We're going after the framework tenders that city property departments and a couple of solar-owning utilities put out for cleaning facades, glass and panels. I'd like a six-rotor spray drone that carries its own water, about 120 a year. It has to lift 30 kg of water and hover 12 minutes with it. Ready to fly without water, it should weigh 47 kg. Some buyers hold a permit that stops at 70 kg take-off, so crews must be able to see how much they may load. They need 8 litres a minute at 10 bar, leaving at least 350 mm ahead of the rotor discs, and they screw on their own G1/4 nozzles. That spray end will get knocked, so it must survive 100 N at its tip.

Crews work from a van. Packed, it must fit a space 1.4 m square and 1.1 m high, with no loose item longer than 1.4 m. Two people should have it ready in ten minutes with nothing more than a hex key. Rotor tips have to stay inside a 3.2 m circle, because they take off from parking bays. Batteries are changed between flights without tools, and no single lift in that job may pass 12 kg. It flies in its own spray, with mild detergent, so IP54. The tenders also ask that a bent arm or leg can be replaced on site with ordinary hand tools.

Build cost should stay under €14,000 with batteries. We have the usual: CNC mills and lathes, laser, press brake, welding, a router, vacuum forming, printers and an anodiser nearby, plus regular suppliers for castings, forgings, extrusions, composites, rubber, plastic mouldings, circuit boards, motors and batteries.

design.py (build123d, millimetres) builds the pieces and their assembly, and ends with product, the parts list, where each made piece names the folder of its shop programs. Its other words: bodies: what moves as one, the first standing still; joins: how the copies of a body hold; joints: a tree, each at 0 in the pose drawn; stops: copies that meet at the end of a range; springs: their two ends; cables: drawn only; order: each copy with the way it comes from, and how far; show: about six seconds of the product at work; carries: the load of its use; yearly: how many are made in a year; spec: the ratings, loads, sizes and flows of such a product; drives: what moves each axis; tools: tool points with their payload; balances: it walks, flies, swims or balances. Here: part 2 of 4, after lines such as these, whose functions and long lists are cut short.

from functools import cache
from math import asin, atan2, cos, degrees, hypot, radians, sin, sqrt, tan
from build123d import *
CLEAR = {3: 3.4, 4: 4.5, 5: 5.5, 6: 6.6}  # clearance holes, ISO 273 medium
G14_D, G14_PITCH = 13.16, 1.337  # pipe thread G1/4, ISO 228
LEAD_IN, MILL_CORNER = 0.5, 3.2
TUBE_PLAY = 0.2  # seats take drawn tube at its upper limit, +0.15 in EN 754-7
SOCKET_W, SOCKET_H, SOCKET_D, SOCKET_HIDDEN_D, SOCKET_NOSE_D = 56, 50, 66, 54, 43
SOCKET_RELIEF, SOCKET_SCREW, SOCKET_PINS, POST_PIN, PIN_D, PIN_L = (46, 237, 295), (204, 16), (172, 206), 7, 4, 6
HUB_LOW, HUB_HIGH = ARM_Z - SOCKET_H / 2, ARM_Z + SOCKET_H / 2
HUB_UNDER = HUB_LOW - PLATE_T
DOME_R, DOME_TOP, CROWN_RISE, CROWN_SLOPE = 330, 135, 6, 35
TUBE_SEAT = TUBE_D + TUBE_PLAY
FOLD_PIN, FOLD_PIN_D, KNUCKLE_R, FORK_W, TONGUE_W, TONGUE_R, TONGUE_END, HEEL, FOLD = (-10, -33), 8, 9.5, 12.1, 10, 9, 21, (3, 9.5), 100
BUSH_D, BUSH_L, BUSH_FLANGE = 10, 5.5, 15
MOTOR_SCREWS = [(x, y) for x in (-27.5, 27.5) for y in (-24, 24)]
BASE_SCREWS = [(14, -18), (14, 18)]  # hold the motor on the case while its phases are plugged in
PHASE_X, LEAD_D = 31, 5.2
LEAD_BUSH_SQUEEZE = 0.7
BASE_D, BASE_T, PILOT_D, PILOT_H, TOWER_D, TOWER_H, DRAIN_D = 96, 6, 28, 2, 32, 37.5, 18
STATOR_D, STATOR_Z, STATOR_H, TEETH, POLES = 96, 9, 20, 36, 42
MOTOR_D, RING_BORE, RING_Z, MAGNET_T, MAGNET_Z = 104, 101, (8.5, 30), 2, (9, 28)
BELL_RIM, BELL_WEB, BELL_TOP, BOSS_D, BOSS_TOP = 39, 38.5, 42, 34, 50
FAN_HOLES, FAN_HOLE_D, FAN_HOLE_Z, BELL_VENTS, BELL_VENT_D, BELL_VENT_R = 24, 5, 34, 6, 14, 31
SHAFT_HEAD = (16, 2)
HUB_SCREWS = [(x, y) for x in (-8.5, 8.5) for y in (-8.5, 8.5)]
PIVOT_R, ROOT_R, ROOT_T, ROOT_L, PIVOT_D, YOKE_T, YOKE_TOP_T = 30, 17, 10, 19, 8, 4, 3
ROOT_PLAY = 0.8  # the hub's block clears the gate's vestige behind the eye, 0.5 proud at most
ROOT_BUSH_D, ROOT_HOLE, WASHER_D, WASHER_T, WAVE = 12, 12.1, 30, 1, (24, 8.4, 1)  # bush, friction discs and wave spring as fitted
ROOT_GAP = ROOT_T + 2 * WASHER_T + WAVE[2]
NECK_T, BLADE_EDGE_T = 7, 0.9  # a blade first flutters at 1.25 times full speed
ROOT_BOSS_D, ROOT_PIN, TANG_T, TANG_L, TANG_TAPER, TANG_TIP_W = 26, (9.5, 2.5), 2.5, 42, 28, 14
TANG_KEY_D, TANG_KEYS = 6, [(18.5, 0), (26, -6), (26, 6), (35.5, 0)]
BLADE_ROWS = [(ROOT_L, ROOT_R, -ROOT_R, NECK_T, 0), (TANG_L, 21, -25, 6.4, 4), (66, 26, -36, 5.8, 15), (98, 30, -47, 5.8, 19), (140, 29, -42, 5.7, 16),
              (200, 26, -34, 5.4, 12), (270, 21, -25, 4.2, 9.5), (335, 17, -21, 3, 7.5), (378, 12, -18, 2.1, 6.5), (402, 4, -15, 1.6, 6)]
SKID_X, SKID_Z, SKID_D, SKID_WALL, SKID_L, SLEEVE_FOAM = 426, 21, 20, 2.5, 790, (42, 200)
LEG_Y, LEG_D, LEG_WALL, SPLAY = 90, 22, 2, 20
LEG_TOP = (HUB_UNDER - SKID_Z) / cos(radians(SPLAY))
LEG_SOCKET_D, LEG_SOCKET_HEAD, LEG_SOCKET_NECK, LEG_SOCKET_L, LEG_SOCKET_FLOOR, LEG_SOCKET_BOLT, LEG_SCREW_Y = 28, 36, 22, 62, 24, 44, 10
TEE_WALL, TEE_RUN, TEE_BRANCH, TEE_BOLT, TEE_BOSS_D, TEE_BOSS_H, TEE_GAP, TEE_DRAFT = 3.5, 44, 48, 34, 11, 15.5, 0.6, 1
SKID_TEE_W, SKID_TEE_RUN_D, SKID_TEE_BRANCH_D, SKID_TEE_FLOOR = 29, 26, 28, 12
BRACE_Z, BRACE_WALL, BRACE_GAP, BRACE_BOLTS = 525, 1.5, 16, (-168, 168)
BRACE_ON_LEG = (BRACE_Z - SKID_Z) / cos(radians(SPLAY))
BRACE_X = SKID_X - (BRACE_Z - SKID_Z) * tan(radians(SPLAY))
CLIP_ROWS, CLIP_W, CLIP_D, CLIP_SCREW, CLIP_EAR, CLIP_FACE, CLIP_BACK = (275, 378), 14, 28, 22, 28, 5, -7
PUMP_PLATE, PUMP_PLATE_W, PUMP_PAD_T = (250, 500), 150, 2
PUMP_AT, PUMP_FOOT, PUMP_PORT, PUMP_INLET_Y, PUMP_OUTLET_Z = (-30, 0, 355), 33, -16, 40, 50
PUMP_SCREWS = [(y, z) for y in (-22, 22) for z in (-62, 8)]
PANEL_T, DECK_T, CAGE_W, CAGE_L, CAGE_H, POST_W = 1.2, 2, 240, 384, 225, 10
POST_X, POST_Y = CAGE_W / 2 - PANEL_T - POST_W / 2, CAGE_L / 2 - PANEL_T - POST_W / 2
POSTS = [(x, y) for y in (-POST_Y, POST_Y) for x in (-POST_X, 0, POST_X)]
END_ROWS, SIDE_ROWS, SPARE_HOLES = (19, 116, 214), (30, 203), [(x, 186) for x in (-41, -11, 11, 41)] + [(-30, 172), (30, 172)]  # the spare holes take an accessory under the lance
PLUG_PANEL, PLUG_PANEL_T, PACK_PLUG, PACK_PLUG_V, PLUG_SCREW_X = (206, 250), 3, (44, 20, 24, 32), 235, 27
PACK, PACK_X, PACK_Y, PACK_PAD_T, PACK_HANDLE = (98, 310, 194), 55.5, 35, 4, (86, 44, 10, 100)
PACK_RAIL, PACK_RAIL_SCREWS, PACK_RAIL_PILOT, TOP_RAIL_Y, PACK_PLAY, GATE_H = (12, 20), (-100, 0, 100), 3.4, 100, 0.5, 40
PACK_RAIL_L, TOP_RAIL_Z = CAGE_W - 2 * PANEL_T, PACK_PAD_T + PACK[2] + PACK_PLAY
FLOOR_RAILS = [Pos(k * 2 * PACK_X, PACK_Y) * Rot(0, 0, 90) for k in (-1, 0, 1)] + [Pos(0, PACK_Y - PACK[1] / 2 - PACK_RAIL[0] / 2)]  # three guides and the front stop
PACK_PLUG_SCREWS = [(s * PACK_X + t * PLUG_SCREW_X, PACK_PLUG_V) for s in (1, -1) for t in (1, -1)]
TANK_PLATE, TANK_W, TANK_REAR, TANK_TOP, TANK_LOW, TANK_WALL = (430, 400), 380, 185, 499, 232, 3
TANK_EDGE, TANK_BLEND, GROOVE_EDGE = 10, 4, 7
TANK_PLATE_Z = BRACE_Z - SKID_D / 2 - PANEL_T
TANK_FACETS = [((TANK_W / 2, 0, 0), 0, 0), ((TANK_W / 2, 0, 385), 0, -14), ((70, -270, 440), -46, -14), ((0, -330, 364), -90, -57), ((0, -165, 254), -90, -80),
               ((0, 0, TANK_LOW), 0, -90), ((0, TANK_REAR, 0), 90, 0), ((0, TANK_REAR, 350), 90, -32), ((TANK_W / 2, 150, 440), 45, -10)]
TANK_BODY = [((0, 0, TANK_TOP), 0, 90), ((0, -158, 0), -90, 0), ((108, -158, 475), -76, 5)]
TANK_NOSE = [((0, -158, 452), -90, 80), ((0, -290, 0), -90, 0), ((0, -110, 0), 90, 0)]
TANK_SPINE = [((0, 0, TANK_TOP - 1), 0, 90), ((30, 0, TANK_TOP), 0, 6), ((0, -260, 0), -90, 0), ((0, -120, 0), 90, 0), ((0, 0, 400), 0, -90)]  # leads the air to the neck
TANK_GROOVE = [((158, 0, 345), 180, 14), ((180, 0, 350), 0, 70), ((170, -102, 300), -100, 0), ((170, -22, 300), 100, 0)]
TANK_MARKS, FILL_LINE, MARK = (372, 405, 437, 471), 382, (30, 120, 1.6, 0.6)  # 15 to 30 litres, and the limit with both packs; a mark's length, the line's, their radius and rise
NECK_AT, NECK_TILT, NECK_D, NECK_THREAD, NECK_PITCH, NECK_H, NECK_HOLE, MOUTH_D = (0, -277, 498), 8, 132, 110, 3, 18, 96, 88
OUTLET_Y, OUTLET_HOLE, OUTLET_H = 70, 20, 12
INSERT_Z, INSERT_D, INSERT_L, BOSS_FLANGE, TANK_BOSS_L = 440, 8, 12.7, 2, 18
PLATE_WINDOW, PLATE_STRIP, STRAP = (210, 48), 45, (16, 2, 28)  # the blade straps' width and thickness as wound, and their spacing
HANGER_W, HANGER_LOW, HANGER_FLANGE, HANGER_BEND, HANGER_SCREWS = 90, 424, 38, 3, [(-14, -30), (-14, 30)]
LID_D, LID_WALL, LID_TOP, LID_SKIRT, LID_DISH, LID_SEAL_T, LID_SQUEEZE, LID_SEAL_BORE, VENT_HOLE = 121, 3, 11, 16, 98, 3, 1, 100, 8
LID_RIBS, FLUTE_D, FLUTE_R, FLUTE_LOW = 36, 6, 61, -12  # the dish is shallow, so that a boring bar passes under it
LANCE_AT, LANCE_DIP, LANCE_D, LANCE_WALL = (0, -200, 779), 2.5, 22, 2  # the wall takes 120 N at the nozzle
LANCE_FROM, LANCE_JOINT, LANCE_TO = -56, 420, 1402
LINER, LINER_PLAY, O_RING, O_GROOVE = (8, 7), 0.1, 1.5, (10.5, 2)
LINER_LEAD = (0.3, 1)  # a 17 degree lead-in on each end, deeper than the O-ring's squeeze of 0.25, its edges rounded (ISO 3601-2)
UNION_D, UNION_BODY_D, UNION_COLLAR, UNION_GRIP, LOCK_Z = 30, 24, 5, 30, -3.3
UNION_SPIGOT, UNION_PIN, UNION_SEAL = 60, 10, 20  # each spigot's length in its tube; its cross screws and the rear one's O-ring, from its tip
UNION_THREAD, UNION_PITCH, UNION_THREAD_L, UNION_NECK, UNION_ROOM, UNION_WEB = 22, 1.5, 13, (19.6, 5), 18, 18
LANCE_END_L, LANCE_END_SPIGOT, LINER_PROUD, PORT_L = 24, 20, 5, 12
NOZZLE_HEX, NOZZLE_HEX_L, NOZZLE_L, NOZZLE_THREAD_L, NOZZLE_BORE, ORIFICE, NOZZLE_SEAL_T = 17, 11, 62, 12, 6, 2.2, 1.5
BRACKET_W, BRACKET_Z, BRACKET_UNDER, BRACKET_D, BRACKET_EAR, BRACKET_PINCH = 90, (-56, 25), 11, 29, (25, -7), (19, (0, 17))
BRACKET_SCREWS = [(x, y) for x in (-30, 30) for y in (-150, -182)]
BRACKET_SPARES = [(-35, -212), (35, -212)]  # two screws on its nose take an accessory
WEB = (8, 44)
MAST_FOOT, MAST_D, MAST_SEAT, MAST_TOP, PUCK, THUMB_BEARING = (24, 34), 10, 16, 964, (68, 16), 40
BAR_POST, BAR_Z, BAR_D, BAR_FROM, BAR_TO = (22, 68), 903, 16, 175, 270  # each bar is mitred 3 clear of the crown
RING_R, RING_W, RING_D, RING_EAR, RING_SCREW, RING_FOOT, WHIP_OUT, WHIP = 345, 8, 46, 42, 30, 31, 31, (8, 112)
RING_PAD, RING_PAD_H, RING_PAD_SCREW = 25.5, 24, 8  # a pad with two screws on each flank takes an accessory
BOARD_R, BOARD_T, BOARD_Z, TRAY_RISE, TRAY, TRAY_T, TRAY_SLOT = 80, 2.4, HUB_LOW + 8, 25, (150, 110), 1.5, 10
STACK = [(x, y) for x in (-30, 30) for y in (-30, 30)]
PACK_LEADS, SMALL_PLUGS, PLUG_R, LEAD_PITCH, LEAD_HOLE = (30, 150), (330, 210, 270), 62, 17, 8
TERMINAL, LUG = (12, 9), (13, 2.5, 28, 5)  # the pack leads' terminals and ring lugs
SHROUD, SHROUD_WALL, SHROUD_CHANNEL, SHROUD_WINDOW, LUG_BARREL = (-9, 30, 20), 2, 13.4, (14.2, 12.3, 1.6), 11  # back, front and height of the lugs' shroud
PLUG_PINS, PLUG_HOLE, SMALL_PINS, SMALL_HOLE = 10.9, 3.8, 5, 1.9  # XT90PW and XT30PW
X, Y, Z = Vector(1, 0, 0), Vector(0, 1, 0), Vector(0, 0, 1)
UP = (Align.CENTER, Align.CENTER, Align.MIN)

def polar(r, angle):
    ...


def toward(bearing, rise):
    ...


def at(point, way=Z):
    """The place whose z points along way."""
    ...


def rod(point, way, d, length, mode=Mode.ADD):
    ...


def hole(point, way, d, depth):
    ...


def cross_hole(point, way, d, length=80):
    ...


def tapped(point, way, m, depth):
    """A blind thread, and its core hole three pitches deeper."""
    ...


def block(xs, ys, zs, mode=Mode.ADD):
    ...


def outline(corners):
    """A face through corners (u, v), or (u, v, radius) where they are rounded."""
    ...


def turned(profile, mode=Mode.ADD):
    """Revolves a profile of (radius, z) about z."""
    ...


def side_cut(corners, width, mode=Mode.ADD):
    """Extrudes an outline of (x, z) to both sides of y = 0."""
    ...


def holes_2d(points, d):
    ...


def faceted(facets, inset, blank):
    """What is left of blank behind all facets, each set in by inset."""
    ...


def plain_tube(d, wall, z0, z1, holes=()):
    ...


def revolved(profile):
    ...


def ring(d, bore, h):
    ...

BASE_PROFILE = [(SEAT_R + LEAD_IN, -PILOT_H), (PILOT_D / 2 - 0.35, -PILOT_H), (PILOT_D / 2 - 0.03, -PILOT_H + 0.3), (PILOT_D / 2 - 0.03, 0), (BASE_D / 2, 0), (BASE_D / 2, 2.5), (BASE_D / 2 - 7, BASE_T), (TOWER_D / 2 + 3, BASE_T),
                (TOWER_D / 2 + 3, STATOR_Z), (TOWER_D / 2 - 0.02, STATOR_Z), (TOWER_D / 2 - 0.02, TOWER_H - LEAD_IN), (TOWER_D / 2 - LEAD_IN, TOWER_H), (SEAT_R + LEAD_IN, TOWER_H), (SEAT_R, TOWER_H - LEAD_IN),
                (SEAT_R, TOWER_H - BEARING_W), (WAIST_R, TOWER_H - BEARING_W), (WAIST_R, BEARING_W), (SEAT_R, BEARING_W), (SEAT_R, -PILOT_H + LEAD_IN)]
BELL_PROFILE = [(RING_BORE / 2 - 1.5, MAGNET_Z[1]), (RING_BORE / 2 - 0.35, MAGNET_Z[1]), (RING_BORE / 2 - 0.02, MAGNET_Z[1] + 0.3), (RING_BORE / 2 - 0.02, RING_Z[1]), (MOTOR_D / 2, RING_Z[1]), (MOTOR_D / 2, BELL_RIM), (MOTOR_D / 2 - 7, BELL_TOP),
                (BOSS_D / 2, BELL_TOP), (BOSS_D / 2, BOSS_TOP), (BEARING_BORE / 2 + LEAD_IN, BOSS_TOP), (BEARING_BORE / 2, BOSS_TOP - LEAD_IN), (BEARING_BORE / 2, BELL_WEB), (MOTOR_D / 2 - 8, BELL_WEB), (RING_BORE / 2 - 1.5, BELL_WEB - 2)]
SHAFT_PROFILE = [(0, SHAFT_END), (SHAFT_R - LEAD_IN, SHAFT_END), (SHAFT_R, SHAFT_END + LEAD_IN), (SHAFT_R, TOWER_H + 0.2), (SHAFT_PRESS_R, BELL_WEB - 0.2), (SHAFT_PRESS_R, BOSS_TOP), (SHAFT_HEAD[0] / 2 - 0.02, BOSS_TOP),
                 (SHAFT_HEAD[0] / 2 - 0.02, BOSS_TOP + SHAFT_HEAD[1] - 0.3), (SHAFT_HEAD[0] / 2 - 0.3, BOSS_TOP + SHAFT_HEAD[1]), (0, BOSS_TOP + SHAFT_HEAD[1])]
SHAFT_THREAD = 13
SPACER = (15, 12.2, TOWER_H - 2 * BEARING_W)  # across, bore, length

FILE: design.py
@cache
def make_motor_base():
    with BuildPart() as p:
        turned(BASE_PROFILE)
        for screws, m in ((MOTOR_SCREWS, 4), (BASE_SCREWS, 3)):
            for x, y in screws:
                hole((x, y, 0), Z, m, BASE_T)
        with PolarLocations(PHASE_X, 4):
            Cylinder(DRAIN_D / 2, BASE_T, align=UP, mode=Mode.SUBTRACT)
    return p.part


@cache
def make_bell():
    """The holes in its rim throw out the air that cools the stator. With ring and magnets in, it is balanced to G 6.3 with putty under its web."""
    with BuildPart() as p:
        turned(BELL_PROFILE)
        for x, y in HUB_SCREWS:
            hole((x, y, BELL_WEB), Z, 4, BOSS_TOP - BELL_WEB)
        with Locations((0, 0, BELL_WEB)), PolarLocations(BELL_VENT_R, BELL_VENTS, 30):
            Cylinder(BELL_VENT_D / 2, 5, align=UP, mode=Mode.SUBTRACT)
        with Locations((0, 0, FAN_HOLE_Z)), PolarLocations(MOTOR_D / 2, FAN_HOLES):
            Cylinder(FAN_HOLE_D / 2, 10, rotation=(0, 90, 0), mode=Mode.SUBTRACT)
    return p.part


@cache
def make_flux_ring():
    return plain_tube(MOTOR_D, (MOTOR_D - RING_BORE) / 2, *RING_Z)


@cache
def make_motor_shaft():
    with BuildPart() as p:
        turned(SHAFT_PROFILE)
        tapped((0, 0, 0), Z, 5, SHAFT_THREAD)
    return p.part


@cache
def make_bearing_spacer():
    return ring(*SPACER)


@cache
def make_stator():
    """Bought wound: laminated teeth and their coils on a spoked core."""
    r = STATOR_D / 2
    with BuildPart() as p:
        with BuildSketch(Plane.XY.offset(STATOR_Z)):
            Circle(r - 15)
            with PolarLocations(r - 8, TEETH):
                Rectangle(15, 3)
            with PolarLocations(r - 0.9, TEETH):
                Rectangle(1.5, 6.6)
            Circle(TOWER_D / 2, mode=Mode.SUBTRACT)
            with PolarLocations(24, 6):
                Circle(5, mode=Mode.SUBTRACT)
        extrude(amount=STATOR_H)
        with Locations((0, 0, STATOR_Z + STATOR_H / 2)), PolarLocations(r - 8, TEETH):
            Box(11, 5.4, STATOR_H + 5)
    return p.part


@cache
def make_magnets():
    """Bought as a set, on a thin carrier."""
    r = RING_BORE / 2 - 0.02
    with BuildPart() as p:
        with BuildSketch(Plane.XY.offset(MAGNET_Z[0])):
            Circle(r)
            Circle(r - 0.4, mode=Mode.SUBTRACT)
            with PolarLocations(r - MAGNET_T / 2 - 0.05, POLES):
                Rectangle(MAGNET_T - 0.3, 5.8)
        extrude(amount=MAGNET_Z[1] - MAGNET_Z[0])
    return p.part


def yoke_outline():
    with BuildSketch() as s:
        SlotCenterToCenter(2 * PIVOT_R, 2 * ROOT_R)
        holes_2d(HUB_SCREWS, CLEAR[4])
        holes_2d([(-PIVOT_R, 0), (PIVOT_R, 0)], PIVOT_D + 0.1)
    return s.face()


@cache
def make_propeller_hub():
    half = PIVOT_R - ROOT_R - ROOT_PLAY
    with BuildPart() as p:
        extrude(yoke_outline(), YOKE_T + ROOT_GAP)
        for s in (1, -1):
            block((s * half, s * 50), (-20, 20), (YOKE_T, 20), Mode.SUBTRACT)
        hole((0, 0, 0), Z, SHAFT_HEAD[0], SHAFT_HEAD[1] + 0.5)
    return p.part


@cache
def make_hub_cover():
    with BuildPart() as p:
        extrude(yoke_outline(), YOKE_TOP_T)
    return p.part


def blade_line(row, side):
    """Points across a row from the leading edge: on its back (side 1), its face (-1) or its camber line (0)."""
    x, lead, trail, t, pitch = row
    foil, camber = min((x - ROOT_L) / 45, 1), 0.14 if x > TANG_L else 0
    points = []
    for u in (0, 0.06, 0.17, 0.33, 0.5, 0.7, 0.87, 1):
        y = lead + (trail - lead) * u
        full = sin(radians(180) * u**0.55)
        thick = t + foil * (BLADE_EDGE_T + (t - BLADE_EDGE_T) * full - t)
        points.append(Vector(x, y, y * tan(radians(pitch)) + camber * (lead - trail) * u * (1 - u) + side * thick / 2))
    return points


@cache
def insert_form():
    """The root's insert without its bore and its pin's hole."""
    r, tip = ROOT_BOSS_D / 2, TANG_TIP_W / 2
    with BuildPart() as p:
        with BuildSketch():
            add(outline([(0, -r), (TANG_TAPER, -r, 10), (TANG_L, -tip, 4), (TANG_L, tip, 4), (TANG_TAPER, r, 10), (0, r)]))
            holes_2d(TANG_KEYS, TANG_KEY_D)
        extrude(amount=TANG_T / 2, both=True)
        Cylinder(r, ROOT_T)
    return p.part


@cache
def make_blade_insert():
    """Takes the bush's 5.3 kN at full speed and hands it to the blade by its keys and the ring round its boss"""
    with BuildPart() as p:
        add(insert_form())
        cross_hole((0, 0, 0), Z, ROOT_HOLE)
        cross_hole((ROOT_PIN[0], 0, 0), Z, ROOT_PIN[1])
    return p.part


@cache
def blade_form():
    """The blade's outside."""
    sections = []
    for row in BLADE_ROWS:
        back, face = blade_line(row, 1), blade_line(row, -1)[::-1]
        sections.append(Wire([Edge.make_spline(back), Edge.make_line(back[-1], face[0]), Edge.make_spline(face), Edge.make_line(face[-1], back[0])]))
    with BuildPart() as p:
        Cylinder(ROOT_R, ROOT_T)
        block((0, ROOT_L), (-ROOT_R, ROOT_R), (-NECK_T / 2, NECK_T / 2))
        add(Solid.make_loft(sections))
    return p.part


@cache
def make_left_blade():
    """Turns anticlockwise from above; 34 x 12 inch, moulded over its insert. Blades are weighed at the tip and paired within 0.1% of their moment."""
    with BuildPart() as p:
        add(blade_form())
        add(insert_form(), mode=Mode.SUBTRACT)
    return p.part


@cache
def make_right_blade():
    """Turns clockwise from above."""
    return mirror(make_left_blade(), Plane.XZ)


# ---- Landing gear

LEG = (LEG_D, LEG_WALL, SKID_TEE_FLOOR, LEG_TOP - LEG_SOCKET_FLOOR, [(TEE_BOLT, X, CLEAR[4]), (BRACE_ON_LEG, Y, CLEAR[4]), (LEG_TOP - LEG_SOCKET_BOLT, Y, CLEAR[4])])
SKID = (SKID_D, SKID_WALL, -SKID_L / 2, SKID_L / 2, [(s * LEG_Y, X, CLEAR[4]) for s in (1, -1)])
BRACE = (SKID_D, BRACE_WALL, BRACE_GAP - BRACE_X, BRACE_X - BRACE_GAP, [*((x, Y, CLEAR[5]) for x in BRACE_BOLTS), *((s * (BRACE_X - TEE_BOLT), X, CLEAR[4]) for s in (1, -1))])
FOAM = (SLEEVE_FOAM[0], (SLEEVE_FOAM[0] - SKID_D) / 2 + 0.3, 0, SLEEVE_FOAM[1])
BRACE_TEE = (LEG_D, SKID_D, 90 - SPLAY)  # tube in the run, tube in the branch, angle between
LEG_SEAT_R, SKID_SEAT_R = (LEG_D + TUBE_PLAY) / 2, (SKID_D + TUBE_PLAY) / 2


@cache
def make_leg():
    return plain_tube(*LEG)


@cache
def make_skid():
    return plain_tube(*SKID)


@cache
def make_brace():
    return plain_tube(*BRACE)


@cache
def make_skid_sleeve():
    return plain_tube(*FOAM)


def tee_mouths(run, branch, angle):
    """Bearing, bore and length of each end, from the tee's middle."""
    return [(0, run, TEE_RUN / 2), (180, run, TEE_RUN / 2), (angle, branch, TEE_BRANCH)]


def tee(run, branch, angle):
    """A run along x and a branch, each with a cross bolt along z. Their three ends are drafted from z = 0."""
    way = toward(angle, 0)
    with BuildPart() as p:
        for bearing, d, length in tee_mouths(run, branch, angle):
            out = toward(bearing, 0)
            sleeve = Solid.make_cylinder(d / 2 + TEE_WALL, length + 1, Plane((0, 0, 0), z_dir=out))
            add(faceted([(out * length, bearing, s * TEE_DRAFT) for s in (1, -1)], 0, sleeve))
        for centre in (Vector(), way * TEE_BOLT):
            for up in (Z, -Z):
                with Locations(at(centre, up)):
                    Cone(TEE_BOSS_D / 2 + 0.5, TEE_BOSS_D / 2, TEE_BOSS_H, align=UP)
            cross_hole(centre, Z, CLEAR[4])
        cross_hole((0, 0, 0), X, run)
        hole((0, 0, 0), way, branch, TEE_BRANCH)
    return p.part


def tee_shell(sizes, side):
    """The braces' tees are two shells each, which their bolts draw onto the tubes."""
    with BuildPart() as p:
        add(tee(*sizes))
        split(bisect_by=Plane.XY.offset(side * TEE_GAP / 2), keep=Keep.TOP if side > 0 else Keep.BOTTOM)
    return p.part


@cache
def make_skid_clamp():
    """A tee in one piece: the skid passes through its run, along x, and the leg stands on the floor of its branch. Each has a cross bolt along z."""
    r = SKID_TEE_W / 2
    with BuildPart() as p:
        extrude(Plane.YZ * outline([(-r, -r, r - 1), (r, -r), (r, r), (-r, r, r - 1)]), r, both=True)
        rod((-TEE_RUN / 2, 0, 0), X, SKID_TEE_RUN_D, TEE_RUN)
        rod((0, r, 0), Y, SKID_TEE_BRANCH_D, TEE_BRANCH - r)
        for mouth, way, seat, deep in (((0, TEE_BRANCH, 0), -Y, LEG_SEAT_R, TEE_BRANCH - SKID_TEE_FLOOR), *(((s * TEE_RUN / 2, 0, 0), -X * s, SKID_SEAT_R, TEE_RUN) for s in (1, -1))):
            hole(mouth, way, 2 * seat, deep)
            with Locations(at(mouth, way)):
                Cone(seat + LEAD_IN, seat, LEAD_IN, align=UP, mode=Mode.SUBTRACT)
        for y in (0, TEE_BOLT):
            cross_hole((0, y, 0), Z, CLEAR[4])
    return p.part


@cache
def make_bolt_side_clamp():
    return tee_shell(BRACE_TEE, 1)


@cache
def make_nut_side_clamp():
    return tee_shell(BRACE_TEE, -1)


LEG_SOCKET_PROFILE = [(0, 8), (LEG_SOCKET_HEAD / 2, 8), (LEG_SOCKET_HEAD / 2, 4 - LEG_SOCKET_NECK), (LEG_SOCKET_D / 2, -LEG_SOCKET_NECK), (LEG_SOCKET_D / 2, 1 - LEG_SOCKET_L), (LEG_SOCKET_D / 2 - 1, -LEG_SOCKET_L),
                      (LEG_SEAT_R + LEAD_IN, -LEG_SOCKET_L), (LEG_SEAT_R, LEAD_IN - LEG_SOCKET_L), (LEG_SEAT_R, -LEG_SOCKET_FLOOR), (0, -LEG_SOCKET_FLOOR)]
LEG_SOCKET_UP, LEG_SCREW_DEPTH = toward(0, 90 - SPLAY), 11


@cache
def make_leg_socket():
    """Along the leg; its slanted head lies on the hub's underside."""
    with BuildPart() as p:
        turned(LEG_SOCKET_PROFILE)
        split(bisect_by=Plane((0, 0, 0), z_dir=LEG_SOCKET_UP), keep=Keep.BOTTOM)
        for s in (1, -1):
            tapped((0, s * LEG_SCREW_Y, 0), -LEG_SOCKET_UP, 5, LEG_SCREW_DEPTH)
        cross_hole((0, 0, -LEG_SOCKET_BOLT), Y, CLEAR[4])
    return p.part


@cache
def clip_section():
    with BuildSketch() as s:
        Circle(CLIP_D / 2)
        add(outline([(CLIP_BACK, 0), (CLIP_FACE, 0), (CLIP_FACE, CLIP_EAR, 1), (CLIP_BACK, CLIP_EAR, 1)]))
        fillet([v for v in s.vertices() if 1 < v.Y < CLIP_D / 2], MILL_CORNER)
        Circle(LEG_SEAT_R, mode=Mode.SUBTRACT)
        with Locations((0.5, CLIP_EAR)):
            Rectangle(2, 2 * CLIP_EAR, mode=Mode.SUBTRACT)
    return s.face()


@cache
def make_leg_clip():
    """One screw holds the pump plate and draws the slit shut."""
    with BuildPart() as p:
        extrude(clip_section(), CLIP_W / 2, both=True)
        hole((0, CLIP_SCREW, 0), X, CLEAR[4], 10)
        hole((0, CLIP_SCREW, 0), -X, 4, 10)
    return p.part


def diamond(u, v, w, h):
    add(outline([(u - w / 2, v, 5), (u, v - h / 2, 5), (u + w / 2, v, 5), (u, v + h / 2, 5)]), mode=Mode.SUBTRACT)


@cache
def make_pump_plate():
    (low, high), half = PUMP_PLATE, PUMP_PLATE_W / 2
    with BuildPart() as p:
        with BuildSketch():
            add(outline([(-half, low + 12, 5), (25 - half, low, 5), (half - 25, low, 5), (half, low + 12, 5), (half, high - 30, 8), (half - 30, high, 8), (30 - half, high, 8), (-half, high - 30, 8)]))
            diamond(0, high - 62, 84, 90)
            for s in (1, -1):
                diamond(s * 50, sum(CLIP_ROWS) / 2, 30, 74)
            holes_2d([(s * (LEG_Y - CLIP_SCREW), v) for s in (1, -1) for v in CLIP_ROWS] + [(y, PUMP_AT[2] + z) for y, z in PUMP_SCREWS], CLEAR[4])
        extrude(amount=DECK_T)
    return p.part


@cache
def make_pump_pad():
    """The rubber mount under a pump's foot"""
    with BuildPart() as p:
        with BuildSketch():
            with Locations((0, (PUMP_SCREWS[0][1] + PUMP_SCREWS[1][1]) / 2)):
                RectangleRounded(58, 84, 5)
            holes_2d(PUMP_SCREWS, CLEAR[4])
        extrude(amount=PUMP_PAD_T)
    return p.part


# ---- Battery cage

def cross_braced(u0, u1, v0, v1, web=12):
    """Cuts the four triangles that leave a cross in a panel."""
    u, v, w, h = (u0 + u1) / 2, (v0 + v1) / 2, (u1 - u0) / 2, (v1 - v0) / 2
    du, dv = web / 2 * hypot(w, h) / h, web / 2 * hypot(w, h) / w
    for s in (1, -1):
        add(outline([(u + s * du, v, 4), (u + s * w, v + h - dv, 4), (u + s * w, v - h + dv, 4)]), mode=Mode.SUBTRACT)
        add(outline([(u, v + s * dv, 4), (u + w - du, v + s * h, 4), (u - w + du, v + s * h, 4)]), mode=Mode.SUBTRACT)


@cache
def make_plug_panel():
    """Bridges the cage's rear, over the packs' way out"""
    w, (low, high), (pw, ph, _, _) = CAGE_W / 2, PLUG_PANEL, PACK_PLUG
    side = [(w, low, 3), (w, CAGE_H, 3), (w - 24, CAGE_H, 4), (w - 32, high, 4)]
    with BuildPart() as p:
        with BuildSketch():
            add(outline(side + [(-x, v, r) for x, v, r in side[::-1]]))
            with Locations((-PACK_X, PACK_PLUG_V), (PACK_X, PACK_PLUG_V)):
                RectangleRounded(pw + 0.6, ph + 0.6, 2, mode=Mode.SUBTRACT)
            holes_2d([(x, END_ROWS[-1]) for x in (-POST_X, 0, POST_X)], CLEAR[4])
            holes_2d(PACK_PLUG_SCREWS, CLEAR[3])
        extrude(amount=PLUG_PANEL_T)
    return p.part


@cache
def make_pack_gate():
    """Shuts the packs in; it lifts off once its three thumb screws are slackened"""
    with BuildPart() as p:
        with BuildSketch():
            with Locations((0, GATE_H / 2)):
                RectangleRounded(CAGE_W, GATE_H, 3)
            with GridLocations(POST_X, 0, 3, 1):
                SlotCenterToCenter(2 * END_ROWS[0], CLEAR[4], rotation=90, mode=Mode.SUBTRACT)
        extrude(amount=PLUG_PANEL_T)
    return p.part


PACK_RAIL_END = 15


@cache
def make_pack_rail():
    """Lies along x. On the floor it guides or stops the packs, and between the side panels it holds them down"""
    w, h = PACK_RAIL
    with BuildPart() as p:
        Box(PACK_RAIL_L, w, h, align=UP)
        for x in PACK_RAIL_SCREWS:
            hole((x, 0, 0), Z, PACK_RAIL_PILOT, h)
        for s in (1, -1):
            hole((s * PACK_RAIL_L / 2, 0, h / 2), -X * s, PACK_RAIL_PILOT, PACK_RAIL_END)
    return p.part


def floor_rail_screws():
    return [tuple((rail * Pos(x, 0)).position)[:2] for rail in FLOOR_RAILS for x in PACK_RAIL_SCREWS]


@cache
def make_front_panel():
    with BuildPart() as p:
        with BuildSketch():
            with Locations((0, CAGE_H / 2)):
                RectangleRounded(CAGE_W, CAGE_H, 3)
            for s in (1, -1):
                cross_braced(*sorted((s * 9, s * (POST_X - 10))), 30, 98)
                add(outline([(s * 9, 110, 4), (s * (POST_X - 10), 110, 4), (s * 9, 175, 4)]), mode=Mode.SUBTRACT)
            holes_2d([(x, v) for x in (-POST_X, 0, POST_X) for v in END_ROWS], CLEAR[4])
            holes_2d(SPARE_HOLES, CLEAR[4])
        extrude(amount=PANEL_T)
    return p.part


@cache
def make_side_panel():
    with BuildPart() as p:
        with BuildSketch():
            with Locations((0, CAGE_H / 2)):
                RectangleRounded(CAGE_L - 2 * PANEL_T, CAGE_H, 3)
            for s in (1, -1):
                cross_braced(*sorted((s * 7, s * (POST_Y - 12))), 24, TOP_RAIL_Z + 2)
            holes_2d([(s * y, v) for s in (1, -1) for y, v in (*((POST_Y, v) for v in SIDE_ROWS), (TOP_RAIL_Y, TOP_RAIL_Z + PACK_RAIL[1] / 2))], CLEAR[4])
        extrude(amount=PANEL_T)
    return p.part


POST_THREAD = 10


@cache
def make_cage_post():
    with BuildPart() as p:
        Box(POST_W, POST_W, CAGE_H, align=UP)
        tapped((0, 0, 0), Z, 4, POST_THREAD)
        for rows, way in ((END_ROWS, Y), (SIDE_ROWS, X)):
            for z in rows:
                cross_hole((0, 0, z), way, 4)
    return p.part


@cache
def make_cage_floor():
    """Its ears lie on the braces."""
    w, l, ear = CAGE_W / 2, CAGE_L / 2, BRACE_BOLTS[-1] + 12
    side = [(w, -l, 3), (w, -LEG_Y - 30, 8), (ear, -LEG_Y - 12, 6), (ear, 12 - LEG_Y, 6), (w, 30 - LEG_Y, 8)]
    side += [(x, -y, r) for x, y, r in side[::-1]]
    with BuildPart() as p:
        with BuildSketch():
            add(outline(side + [(-x, -y, r) for x, y, r in side]))
            with GridLocations(2 * PACK_X, 2 * (LEG_Y + 50), 2, 2):
                RectangleRounded(76, 64, 10, mode=Mode.SUBTRACT)
            with GridLocations(2 * PACK_X, 0, 2, 1):
                RectangleRounded(80, 44, 10, mode=Mode.SUBTRACT)
            holes_2d(POSTS + floor_rail_screws(), CLEAR[4])
            holes_2d([(x, s * LEG_Y) for x in BRACE_BOLTS for s in (1, -1)], CLEAR[5])
        extrude(amount=DECK_T)
    return p.part


@cache
def make_pack_pad():
    with BuildPart() as p:
        with BuildSketch():
            RectangleRounded(PACK[0] - 4, PACK[1] - 10, 8)
        extrude(amount=PACK_PAD_T)
    return p.part


# ---- Tank

NECK = Pos(NECK_AT) * Rot(NECK_TILT, 0, 0)
INSERTS = [(s * TANK_W / 2, t * LEG_Y, INSERT_Z) for s in (1, -1) for t in (1, -1)]


def rounded_block(facets, inset, blank=None):
    """A faceted body with round edges."""
    core = faceted(facets, TANK_EDGE, blank or Pos(-400, -400, 0) * Solid.make_box(800, 800, 800))
    return core.offset_3d(None, TANK_EDGE - inset, kind=Kind.ARC)


def both_sides(facets):
    return facets + [((-x, y, z), 180 - bearing, rise) for (x, y, z), bearing, rise in facets if x]

@cache
def tank_form(inset):
    """The tank's outside, or what lies inset under it."""
    shell = both_sides(TANK_FACETS)
    barrel = NECK * Pos(0, 0, -300) * Rot(0, 0, 90) * Solid.make_cylinder(NECK_D / 2 - TANK_EDGE, 300 - TANK_EDGE)
    chin = [(Vector(TANK_FACETS[3][0]) + Z * 2, *TANK_FACETS[3][1:])]
    nose = [(Vector(point) - toward(bearing, rise) * 0.5, bearing, rise) for point, bearing, rise in shell]
    groove = rounded_block(TANK_GROOVE, -inset)
    with BuildPart() as front:
        add(rounded_block(nose + both_sides(TANK_NOSE), inset))
        add(rounded_block(chin, inset, barrel))
        fillet(front.edges(Select.NEW), TANK_BLEND + inset)
    with BuildPart() as p:
        add(rounded_block(shell + both_sides(TANK_BODY), inset))
        add([groove, groove.mirror(Plane.YZ)], mode=Mode.SUBTRACT)
        fillet(p.edges(Select.NEW), GROOVE_EDGE - inset)
        add(front.part)
        fillet(p.edges(Select.NEW), TANK_BLEND + inset)
        add(rounded_block(both_sides(TANK_SPINE), inset))
        fillet(p.edges(Select.NEW), TANK_BLEND + inset)
    return p.part


def tank_marks():
    """Beads on the rear face that the water's level is read by; the long one is the take-off limit with both packs"""
    short, long, r, rise = MARK
    return [Solid.make_cylinder(r, l, Plane((-l / 2, TANK_REAR + rise - r, z), z_dir=X)) for z, l in (*((z, short) for z in TANK_MARKS), (FILL_LINE, long))]


@cache
def make_tank():
    with BuildPart() as p:
        add(tank_form(0))
        add(tank_form(TANK_WALL), mode=Mode.SUBTRACT)
        with Locations(NECK):
            Cylinder(NECK_HOLE / 2, 4 * TANK_WALL, mode=Mode.SUBTRACT)
        cross_hole((0, OUTLET_Y, TANK_LOW), Z, OUTLET_HOLE, 4 * TANK_WALL)
        for point in INSERTS:
            cross_hole(point, X, OUTLET_HOLE, 4 * TANK_WALL)
        add(tank_marks())
    return p.part


NECK_R, RELIEF_W = NECK_THREAD / 2, 5
NECK_PROFILE = [(MOUTH_D / 2, NECK_H), (NECK_R - 2, NECK_H), (NECK_R, NECK_H - 2), (NECK_R, 2 + RELIEF_W), (NECK_R - 2.3, 2 + RELIEF_W), (NECK_R - 2.3, 2), (NECK_R + 1, 2), (NECK_R + 1, 0),
                (NECK_HOLE / 2 - 0.05, 0), (NECK_HOLE / 2 - 0.05, -TANK_WALL), (MOUTH_D / 2, -TANK_WALL)]


@cache
def make_filler_neck():
    """Spin-welded into the tank's barrel"""
    return revolved(NECK_PROFILE)


TANK_BOSS_PROFILE = [(0, -TANK_BOSS_L), (OUTLET_HOLE / 2 - 1, -TANK_BOSS_L), (OUTLET_HOLE / 2 - 0.05, 1 - TANK_BOSS_L), (OUTLET_HOLE / 2 - 0.05, 0), (14, 0), (14, BOSS_FLANGE),
                     (INSERT_D / 2, BOSS_FLANGE), (INSERT_D / 2, BOSS_FLANGE - INSERT_L - 2), (0, BOSS_FLANGE - INSERT_L - 2)]


@cache
def make_tank_boss():
    """Spin-welded into the tank's side; its insert's hole is blind"""
    return revolved(TANK_BOSS_PROFILE)


OUTLET_PROFILE = [(G14_D / 2, -OUTLET_H), (12, -OUTLET_H), (12, -4), (18, -4), (18, 0), (OUTLET_HOLE / 2 - 0.05, 0), (OUTLET_HOLE / 2 - 0.05, TANK_WALL - LEAD_IN), (OUTLET_HOLE / 2 - LEAD_IN, TANK_WALL), (G14_D / 2, TANK_WALL)]


@cache
def make_outlet_boss():
    """Spin-welded under the sump, tapped G1/4"""
    return revolved(OUTLET_PROFILE)


LID_R = LID_D / 2
LID_PROFILE = [(VENT_HOLE / 2, LID_WALL), (LID_DISH / 2 - 9, LID_WALL), (LID_DISH / 2, LID_TOP), (LID_R - 2, LID_TOP), (LID_R, LID_TOP - 2), (LID_R, -LID_SKIRT),
               (NECK_R, -LID_SKIRT), (NECK_R, -RELIEF_W), (NECK_R + 0.3, -RELIEF_W), (NECK_R + 0.3, 0), (VENT_HOLE / 2, 0)]


@cache
def make_tank_cap():
    """z = 0 is the face that bears on the seal. Flutes leave its ribs standing."""
    with BuildPart() as p:
        turned(LID_PROFILE)
        with Locations((0, 0, FLUTE_LOW)), PolarLocations(FLUTE_R, LID_RIBS):
            Cylinder(FLUTE_D / 2, LID_TOP - FLUTE_LOW, align=UP, mode=Mode.SUBTRACT)
    return p.part


@cache
def make_cap_seal():
    """Closed-cell foam, squeezed by a third at 2.3 N m on the cap."""
    return ring(NECK_THREAD + 1, LID_SEAL_BORE, LID_SEAL_T)


HANGER_X = TANK_W / 2 + BOSS_FLANGE
HANGER_DROP = TANK_PLATE_Z - HANGER_LOW
HANGERS = [Rot(0, 0, a) * Pos(HANGER_X, y, TANK_PLATE_Z) for a in (0, 180) for y in (LEG_Y, -LEG_Y)]


@cache
def make_tank_plate():
    w, l, notch = TANK_PLATE[0] / 2, TANK_PLATE[1] / 2, BRACE_X - TEE_BRANCH - 3
    side = [(w, -l, 6), (w, -LEG_Y - 18, 3), (notch, -LEG_Y - 18, 3), (notch, 18 - LEG_Y, 3), (w, 18 - LEG_Y, 3)]
    side += [(x, -y, r) for x, y, r in side[::-1]]
    with BuildPart() as p:
        with BuildSketch():
            add(outline(side + [(-x, -y, r) for x, y, r in side]))
            RectangleRounded(PLATE_WINDOW[0] + 14, 2 * LEG_Y - 36, 15, mode=Mode.SUBTRACT)
            with GridLocations(0, 2 * (l - PLATE_STRIP) - PLATE_WINDOW[1], 1, 2):
                RectangleRounded(*PLATE_WINDOW, 15, mode=Mode.SUBTRACT)
            holes_2d([(x, s * LEG_Y) for x in BRACE_BOLTS for s in (1, -1)], CLEAR[5])
            holes_2d([tuple((hanger * Pos(*screw)).position)[:2] for hanger in HANGERS for screw in HANGER_SCREWS], CLEAR[4])
        extrude(amount=PANEL_T)
    return p.part


@cache
def make_tank_hanger():
    """Its origin lies on top of the flange, over the face that bears on the tank's insert."""
    t, r, half = DECK_T, HANGER_BEND, HANGER_W / 2
    with BuildPart() as p:
        side_cut([(-HANGER_FLANGE, 0), (t, 0, r + t), (t, -HANGER_DROP), (0, -HANGER_DROP), (0, -t, r), (-HANGER_FLANGE, -t)], HANGER_W)
        extrude(Plane.YZ * outline([(-half, 0), (-half, -HANGER_DROP, 30), (half, -HANGER_DROP, 30), (half, 0)]), 50, both=True, mode=Mode.INTERSECT)
        extrude(Plane.YZ * outline([(14 - half, -18, 6), (14 - half, 30 - HANGER_DROP, 16), (half - 14, 30 - HANGER_DROP, 16), (half - 14, -18, 6)]), 5, both=True, mode=Mode.SUBTRACT)
        cross_hole((BRACE_BOLTS[-1] - HANGER_X, 0, 0), Z, CLEAR[5], 10)
        for x, y in HANGER_SCREWS:
            cross_hole((x, y, 0), Z, CLEAR[4], 10)
        cross_hole((0, 0, INSERT_Z - TANK_PLATE_Z), X, CLEAR[6], 10)
    return p.part


# ---- Lance

LANCE = Pos(LANCE_AT) * Rot(90 + LANCE_DIP, 0, 0)
WEB_FROM, WEB_TO = -UNION_ROOM - UNION_WEB, -UNION_ROOM  # places in the union count from the faces that meet
UNION_FROM, UNION_TO, WEB_MIDDLE = WEB_FROM - UNION_SPIGOT, UNION_GRIP + UNION_SPIGOT, -UNION_ROOM - UNION_WEB / 2
UNION_CORE, UNION_TAPPED, UNION_PINS = UNION_THREAD - UNION_PITCH, -UNION_THREAD_L - 2.5, (UNION_FROM + UNION_PIN, UNION_TO - UNION_PIN)
REAR_LANCE = (LANCE_D, LANCE_WALL, LANCE_FROM, LANCE_JOINT + WEB_FROM - LEAD_IN, [(LANCE_JOINT + UNION_PINS[0], Y, CLEAR[3])])
FRONT_LANCE = (LANCE_D, LANCE_WALL, LANCE_JOINT + UNION_GRIP + LEAD_IN, LANCE_TO, [(LANCE_JOINT + UNION_PINS[1], Y, CLEAR[3])])
LANCE_SEAT_R, SPIGOT_R, LINER_R = (LANCE_D + TUBE_PLAY) / 2, (LANCE_D - TUBE_PLAY) / 2 - LANCE_WALL, (LINER[0] + LINER_PLAY) / 2
# Each liner is bonded in its half of the union. Its ends lie in O-rings behind a lead-in cone, 0.5 short of their stops
LEAD_CONE, LINER_END, UNION_RINGS, END_RING, PLUG_RELIEF_R = 1 / tan(radians(30)), 0.5, (UNION_FROM + UNION_SEAL, WEB_MIDDLE + 4.5), -8, LINER_R + 0.2
COUPLING_PROFILE = [(LINER_R + 1, UNION_FROM), (LINER_R, UNION_FROM + LEAD_CONE), (LINER_R, WEB_MIDDLE - 0.5), (LINER[1] / 2, WEB_MIDDLE - 0.5), (LINER[1] / 2, WEB_MIDDLE + 0.5), (LINER_R, WEB_MIDDLE + 0.5),
                    (LINER_R, WEB_TO - LEAD_CONE), (LINER_R + 1, WEB_TO), (UNION_CORE / 2, WEB_TO), (UNION_CORE / 2, UNION_TAPPED), (UNION_THREAD / 2, UNION_TAPPED), (UNION_THREAD / 2, 0),
                    (UNION_D / 2 - LEAD_IN, 0), (UNION_D / 2, -LEAD_IN), (UNION_D / 2, WEB_TO - 2), (UNION_BODY_D / 2, WEB_TO - 8), (UNION_BODY_D / 2, WEB_FROM),
                    (SPIGOT_R + LEAD_IN, WEB_FROM), (SPIGOT_R, WEB_FROM - LEAD_IN), (SPIGOT_R, UNION_FROM + LEAD_IN), (SPIGOT_R - LEAD_IN, UNION_FROM)]
PLUG_PROFILE = [(LINER_R, -UNION_THREAD_L), (UNION_THREAD / 2 - 1, -UNION_THREAD_L), (UNION_THREAD / 2, 1 - UNION_THREAD_L), (UNION_THREAD / 2, -UNION_NECK[1]), (UNION_NECK[0] / 2, -UNION_NECK[1]), (UNION_NECK[0] / 2, 0),
                (UNION_D / 2 - LEAD_IN, 0), (UNION_D / 2, LEAD_IN), (UNION_D / 2, UNION_COLLAR), (UNION_BODY_D / 2, UNION_COLLAR + 3), (UNION_BODY_D / 2, UNION_GRIP),
                (SPIGOT_R + LEAD_IN, UNION_GRIP), (SPIGOT_R, UNION_GRIP + LEAD_IN), (SPIGOT_R, UNION_TO - LEAD_IN), (SPIGOT_R - LEAD_IN, UNION_TO),
                (PLUG_RELIEF_R + 1, UNION_TO), (PLUG_RELIEF_R, UNION_TO - LEAD_CONE), (PLUG_RELIEF_R, UNION_GRIP + 5), (LINER_R, UNION_GRIP + 4.9)]
END_STOP, PORT_FLOOR, PORT_CORE = LINER_PROUD + LINER_END, LANCE_END_L - PORT_L - 3, 11.8
LANCE_END_PROFILE = [(SPIGOT_R - 1.5, -LANCE_END_SPIGOT), (SPIGOT_R - LEAD_IN, -LANCE_END_SPIGOT), (SPIGOT_R, LEAD_IN - LANCE_END_SPIGOT), (SPIGOT_R, 0), (LANCE_D / 2, 0), (LANCE_D / 2, LANCE_END_L - 1), (LANCE_D / 2 - 1, LANCE_END_L),
                     (G14_D / 2, LANCE_END_L), (G14_D / 2, LANCE_END_L - PORT_L), (PORT_CORE / 2, LANCE_END_L - PORT_L), (PORT_CORE / 2, PORT_FLOOR), (LINER[1] / 2, PORT_FLOOR), (LINER[1] / 2, END_STOP), (LINER_R, END_STOP), (LINER_R, 8 - LANCE_END_SPIGOT)]
LINER_SPANS = [(LANCE_FROM - LINER_PROUD, LANCE_JOINT + WEB_MIDDLE - 0.5 - LINER_END), (LANCE_JOINT + WEB_MIDDLE + 0.5 + LINER_END, LANCE_TO + LINER_PROUD)]
REAR_LINER, FRONT_LINER = [(LINER[0], (LINER[0] - LINER[1]) / 2, *span) for span in LINER_SPANS]
NOZZLE_BORE_END = 48
NOZZLE_PROFILE = [(NOZZLE_BORE / 2, -NOZZLE_THREAD_L), (G14_D / 2 - 1, -NOZZLE_THREAD_L), (G14_D / 2, 1 - NOZZLE_THREAD_L), (G14_D / 2, -2.65), (5.6, -2.65), (5.6, 0), (10, 0), (10, NOZZLE_HEX_L - 2), (8, NOZZLE_HEX_L), (6.5, NOZZLE_HEX_L),
                  (6, 30), (2.2, NOZZLE_L), (ORIFICE / 2, NOZZLE_L), (ORIFICE / 2, NOZZLE_BORE_END - 2.9), (NOZZLE_BORE / 2, NOZZLE_BORE_END - 4)]


@cache
def make_rear_lance():
    return plain_tube(*REAR_LANCE)


@cache
def make_front_lance():
    return plain_tube(*FRONT_LANCE)


def liner_profile(d, wall, start, end):
    r, (deep, long) = d / 2, LINER_LEAD
    return [(r - wall, start), (r - deep, start), (r, start + long), (r, end - long), (r - deep, end), (r - wall, end)]


@cache
def make_rear_liner():
    return revolved(liner_profile(*REAR_LINER))


@cache
def make_front_liner():
    return revolved(liner_profile(*FRONT_LINER))


def ring_groove(z):
    cross_hole((0, 0, z), Z, *O_GROOVE)


@cache
def make_lance_coupling():
    """Its spigot is bonded and cross-screwed in the rear tube. It is threaded M22 x 1.5: the front length screws off for transport."""
    with BuildPart() as p:
        turned(COUPLING_PROFILE)
        for z in UNION_RINGS:
            ring_groove(z)
        hole((0, 0, LOCK_Z), -X, 3, UNION_D)
        cross_hole((0, 0, UNION_PINS[0]), Y, 3)
    return p.part


@cache
def make_lance_plug():
    """Its spigot is bonded and cross-screwed in the front tube; the lock screw's tip bears in the neck behind its thread."""
    with BuildPart() as p:
        turned(PLUG_PROFILE)
        cross_hole((0, 0, UNION_PINS[1]), Y, 3)
    return p.part


@cache
def make_lance_end():
    """Bonded into the tube; tapped G1/4."""
    with BuildPart() as p:
        turned(LANCE_END_PROFILE)
        ring_groove(END_RING)
    return p.part


@cache
def make_nozzle():
    """G1/4 male; its orifice passes 9.2 litres a minute at 10 bar."""
    with BuildPart() as p:
        with BuildSketch(Plane.XY.offset(-NOZZLE_THREAD_L)):
            RegularPolygon(NOZZLE_HEX / 2, 6, major_radius=False)
        extrude(amount=NOZZLE_THREAD_L + NOZZLE_L)
        turned(NOZZLE_PROFILE, Mode.INTERSECT)
    return p.part


BRACKET_TOP = 23


@cache
def bracket_section():
    w, r, (ear, low) = BRACKET_W / 2, BRACKET_D / 2, BRACKET_EAR
    with BuildSketch() as s:
        add(outline([(-w, BRACKET_TOP), (-w, BRACKET_UNDER), (-r, BRACKET_UNDER), (-r, -r), (r - 2, -r), (r - 2, low), (ear, low), (ear, BRACKET_UNDER), (w, BRACKET_UNDER), (w, BRACKET_TOP)]))
        Circle(LANCE_SEAT_R, mode=Mode.SUBTRACT)
        with Locations((ear, 0)):
            Rectangle(2 * ear, 2, mode=Mode.SUBTRACT)
    return s.face()


def bracket_seats():
    """Where the hub's four screws and the two spare ones enter the bracket's slanted top."""
    return [(LANCE.inverse() * Pos(x, y, HUB_UNDER)).position for x, y in BRACKET_SCREWS + BRACKET_SPARES]


BRACKET_UP = Vector(0, cos(radians(LANCE_DIP)), -sin(radians(LANCE_DIP)))


@cache
def make_lance_bracket():
    with BuildPart() as p:
        extrude(Plane.XY.offset(BRACKET_Z[0]) * bracket_section(), BRACKET_Z[1] - BRACKET_Z[0])
        split(bisect_by=Plane(bracket_seats()[0], z_dir=BRACKET_UP), keep=Keep.BOTTOM)
        for point in bracket_seats():
            cross_hole(point, BRACKET_UP, 4, 30)
        for z in BRACKET_PINCH[1]:
            hole((BRACKET_PINCH[0], 0, z), -Y, CLEAR[4], 10)
            tapped((BRACKET_PINCH[0], 0, z), Y, 4, 12)
    return p.part


WEB_Y = (BRACKET_SCREWS[0][1] + BRACKET_SCREWS[1][1]) / 2


@cache
def make_lance_web():
    """Stands between the hub plates, so that both carry the lance's moment"""
    with BuildPart() as p:
        Box(*WEB, SOCKET_H, align=UP)
        for _, y in BRACKET_SCREWS[:2]:
            hole((0, y - WEB_Y, 0), Z, CLEAR[4], SOCKET_H)
    return p.part


# ---- Antennas and electronics

POST_SCREW_DEPTH = 12
MAST_FOOT_PROFILE = [(0, 0), (MAST_FOOT[0] / 2, 0), (MAST_FOOT[0] / 2, MAST_FOOT[1] - 3), (MAST_FOOT[0] / 2 - 3, MAST_FOOT[1]), (MAST_D / 2 + 0.05, MAST_FOOT[1]), (MAST_D / 2 + 0.05, MAST_FOOT[1] - MAST_SEAT), (0, MAST_FOOT[1] - MAST_SEAT)]
MAST_Z = HUB_HIGH + MAST_FOOT[1] - MAST_SEAT
MAST_WALL, MAST_KEY_D, THUMB_Z, THUMB_L = 1.5, 4.1, MAST_FOOT[1] - MAST_SEAT / 2, 16
MAST = (MAST_D, MAST_WALL, 0, MAST_TOP - MAST_Z)
BAR = (BAR_D, 1, BAR_FROM, BAR_TO)
BAR_POST_PROFILE = [(0, 0), (BAR_POST[0] / 2, 0), (BAR_POST[0] / 2, BAR_POST[1] - 1), (BAR_POST[0] / 2 - 1, BAR_POST[1]), (0, BAR_POST[1])]
POST_PIN_DEPTH = PIN_L / 2 + 1


@cache
def make_mast_foot():
    with BuildPart() as p:
        turned(MAST_FOOT_PROFILE)
        tapped((0, 0, 0), Z, 5, POST_SCREW_DEPTH)
        hole((POST_PIN, 0, 0), Z, PIN_D + 0.1, POST_PIN_DEPTH)
        hole((0, 0, THUMB_Z), toward(THUMB_BEARING, 0), 4, 20)
    return p.part


@cache
def make_mast():
    """The thumb screw's tip passes through its near wall and keys the compass's heading"""
    with BuildPart() as p:
        add(plain_tube(*MAST))
        hole((0, 0, MAST_SEAT / 2), X, MAST_KEY_D, MAST_D)
    return p.part


@cache
def make_bar_post():
    with BuildPart() as p:
        turned(BAR_POST_PROFILE)
        tapped((0, 0, 0), Z, 5, POST_SCREW_DEPTH)
        hole((POST_PIN, 0, 0), Z, PIN_D + 0.1, POST_PIN_DEPTH)
        cross_hole((0, 0, BAR_Z - HUB_HIGH), X, BAR_D + 0.5)
        hole((0, 0, BAR_Z - HUB_HIGH), Z, 5, 30)
    return p.part


@cache
def make_cross_bar():
    """One on each side, mitred to the crown; it slides out in its post to free the canopy."""
    d, wall, start, end = BAR
    with BuildPart() as p:
        add(plain_tube(d, wall, start - d, end))
        split(bisect_by=Plane((0, 0, start), z_dir=toward(90, 90 - CROWN_SLOPE)))
    return p.part


@cache
def ring_section():
    with BuildSketch() as s:
        Circle(RING_D / 2)
        add(outline([(-6, -RING_FOOT, 1), (6, -RING_FOOT, 1), (6, RING_EAR, 2), (-6, RING_EAR, 2)]))
        RectangleRounded(2 * RING_PAD, RING_PAD_H, 1)
        fillet([v for v in s.vertices() if abs(hypot(v.X, v.Y) - RING_D / 2) < 0.01], MILL_CORNER)
        Circle(TUBE_SEAT / 2, mode=Mode.SUBTRACT)
        with Locations((0, RING_EAR)):
            Rectangle(2, 2 * RING_EAR, mode=Mode.SUBTRACT)
    return s.face()


@cache
def make_antenna_ring():
    with BuildPart() as p:
        extrude(ring_section(), RING_W / 2, both=True)
        hole((0, RING_SCREW, 0), X, CLEAR[3], 10)
        hole((0, RING_SCREW, 0), -X, 3, 10)
        tapped((0, -RING_FOOT, 0), Y, 3, 7)
        for s in (1, -1):
            cross_hole((0, s * RING_PAD_SCREW, 0), X, 3)
    return p.part


@cache
def make_antenna_bracket():
    with BuildPart() as p:
        with BuildSketch():
            with Locations((WHIP_OUT / 2, 0)):
                SlotCenterToCenter(WHIP_OUT, 14)
            holes_2d([(0, 0)], CLEAR[3])
            holes_2d([(WHIP_OUT, 0)], CLEAR[6])
        extrude(amount=DECK_T)
    return p.part


def board_corners():
    return [polar(BOARD_R / cos(radians(15)), 15 + 30 * k) for k in range(12)]


@cache
def make_distribution_board():
    with BuildPart() as p:
        with BuildSketch():
            add(outline(board_corners()))
            holes_2d(STACK, 3.2)
            holes_2d([Vector(polar(PLUG_R, a)) + Vector(polar(s * PLUG_PINS / 2, a + 90)) for a in range(0, 360, 60) for s in (1, -1)], PLUG_HOLE)
            holes_2d([Vector(polar(PLUG_R, a)) + Vector(polar(s * LEAD_PITCH / 2, a + 90)) for a in PACK_LEADS for s in (1, -1)], LEAD_HOLE)
            holes_2d([Vector(polar(PLUG_R + 4, a)) + Vector(polar(s * SMALL_PINS / 2, a + 90)) for a in SMALL_PLUGS for s in (1, -1)], SMALL_HOLE)
        extrude(amount=BOARD_T)
    return p.part


@cache
def make_tray():
    """A key reaches the pack lugs' screws through its slots"""
    with BuildPart() as p:
        with BuildSketch():
            RectangleRounded(*TRAY, 20)
            holes_2d(STACK, CLEAR[3])
            for a in PACK_LEADS:
                with Locations(polar(PLUG_R, a)):
                    SlotCenterToCenter(LEAD_PITCH, TRAY_SLOT, rotation=a + 90, mode=Mode.SUBTRACT)
        extrude(amount=TRAY_T)
    return p.part


SHROUD_W, SHROUD_FLOOR = LEAD_PITCH + SHROUD_CHANNEL + 2 * SHROUD_WALL, TERMINAL[1] + LUG[3] - LUG_BARREL / 2


@cache
def make_lug_shroud():
    """Keyed on a pack's two terminals and held down by their lugs. Each lug lies in a channel of its own, which keeps it from turning"""
    back, front, high = SHROUD
    with BuildPart() as p:
        block((back, front), (-SHROUD_W / 2, SHROUD_W / 2), (0, high))
        with Locations(((back + front) / 2, 0, SHROUD_FLOOR)), GridLocations(0, LEAD_PITCH, 1, 2):
            Box(front - back, SHROUD_CHANNEL, high, align=UP, mode=Mode.SUBTRACT)
        with BuildSketch(), GridLocations(0, LEAD_PITCH, 1, 2):
            RectangleRounded(*SHROUD_WINDOW)
        extrude(amount=high, mode=Mode.SUBTRACT)
    return p.part


# ---- Bought parts

HEADS = {"cap": {3: (5.5, 3, 2.5), 4: (7, 4, 3), 5: (8.5, 5, 4), 6: (10, 6, 5)}, "button": {3: (5.7, 1.65, 2), 4: (7.6, 2.2, 2.5), 5: (9.5, 2.75, 3), 6: (10.5, 3.3, 4)}}
NUTS = {3: (5.5, 2.4, 2.4), 4: (7, 3.2, 5), 5: (8, 4.7, 6.2), 6: (10, 5.2, 7), 8: (13, 6.8, 9.2)}


def hexagon(across, z, h, mode=Mode.ADD):
    extrude(Plane.XY.offset(z) * outline([polar(across / sqrt(3), 60 * k) for k in range(6)]), h, mode=mode)


@cache
def make_screw(head, m, length):
    """ISO 4762 (cap) or ISO 7380 (button)."""
    d, h, key = HEADS[head][m]
    top = [(d / 2, h * 0.9), (d * 0.45, h)] if head == "cap" else [(d / 2, h * 0.15), (d * 0.42, h * 0.55), (key * 0.65, h)]
    with BuildPart() as p:
        turned([(0, -length), (m / 2, -length), (m / 2, 0), (d / 2, 0), *top, (0, h)])
        hexagon(key, h * 0.45, h, Mode.SUBTRACT)
    return p.part


@cache
def make_nut(m):
    """ISO 10511, with a nylon ring; M3 is ISO 4032."""
    across, h, whole = NUTS[m]
    with BuildPart() as p:
        hexagon(across, 0, h)
        rod((0, 0, 0), Z, across * 0.92, whole)
        hole((0, 0, 0), Z, m, whole)
    return p.part


@cache
def make_set_screw():
    with BuildPart() as p:
        rod((0, 0, 0), -Z, 5, 8)
        hexagon(2.5, -3, 3, Mode.SUBTRACT)
    return p.part


@cache
def make_tapping_screw():
    """ST 4.2 x 16, pan head."""
    return revolved([(0, -16), (0.4, -16), (2.1, -12.6), (2.1, 0), (4, 0), (4, 2), (2.6, 3.5), (0, 3.5)])


BLADE_SHANK, BLADE_THREAD = YOKE_TOP_T + ROOT_GAP + YOKE_T, 7.5


@cache
def make_blade_screw():
    end = -BLADE_SHANK - BLADE_THREAD
    with BuildPart() as p:
        turned([(0, end), (2.5, end), (2.5, -BLADE_SHANK), (PIVOT_D / 2, -BLADE_SHANK), (PIVOT_D / 2, 0), (6.5, 0), (6.5, 3.5), (6, 4), (0, 4)])
        hexagon(4, 1.6, 3, Mode.SUBTRACT)
    return p.part


@cache
def make_thumb_screw():
    return revolved([(0, -THUMB_L), (2, -THUMB_L), (2, 0), (4, 0), (4, 6), (8, 6), (8, 9.5), (0, 9.5)])


@cache
def make_dowel(d, length):
    r, end = d / 2, d / 10
    return revolved([(0, 0), (r - end, 0), (r, end), (r, length - end), (r - end, length), (0, length)])


@cache
def make_o_ring():
    with BuildPart() as p:
        Torus((LINER[0] + O_RING) / 2, O_RING / 2)
    return p.part


@cache
def make_bush():
    r = FOLD_PIN_D / 2
    return revolved([(r, 1), (BUSH_FLANGE / 2, 1), (BUSH_FLANGE / 2, 0), (BUSH_D / 2, 0), (BUSH_D / 2, 1 - BUSH_L), (r, 1 - BUSH_L)])


@cache
def make_standoff(length):
    with BuildPart() as p:
        hexagon(5.5, 0, length)
        hole((0, 0, 0), Z, 3, length)
    return p.part


@cache
def make_grommet(sizes, t, lip):
    """Slit from its edge to each lead's hole, and closed on the leads by the hole that it sits in."""
    r, leads = sizes[0] / 2, sizes[1]
    with BuildPart() as p:
        turned([(0, -lip), (r + lip, -lip), (r + lip, 0), (r, 0), (r, t), (r + lip, t), (r + lip, t + lip), (0, t + lip)])
        for x, y, d in leads:
            cross_hole((x, y, 0), Z, d)
    return p.part


@cache
def make_lead_bush(sizes, deep):
    """Slit from its edge to each lead's hole, and closed on the leads by the hole that it is pressed into."""
    r, leads = sizes[0] / 2 + LEAD_BUSH_SQUEEZE, sizes[1]
    with BuildPart() as p:
        turned([(0, -deep), (r, -deep), (r, 0), (r + 2, 0), (r + 2, 1.5), (0, 1.5)])
        for x, y, d in leads:
            cross_hole((x, y, 0), Z, d)
    return p.part
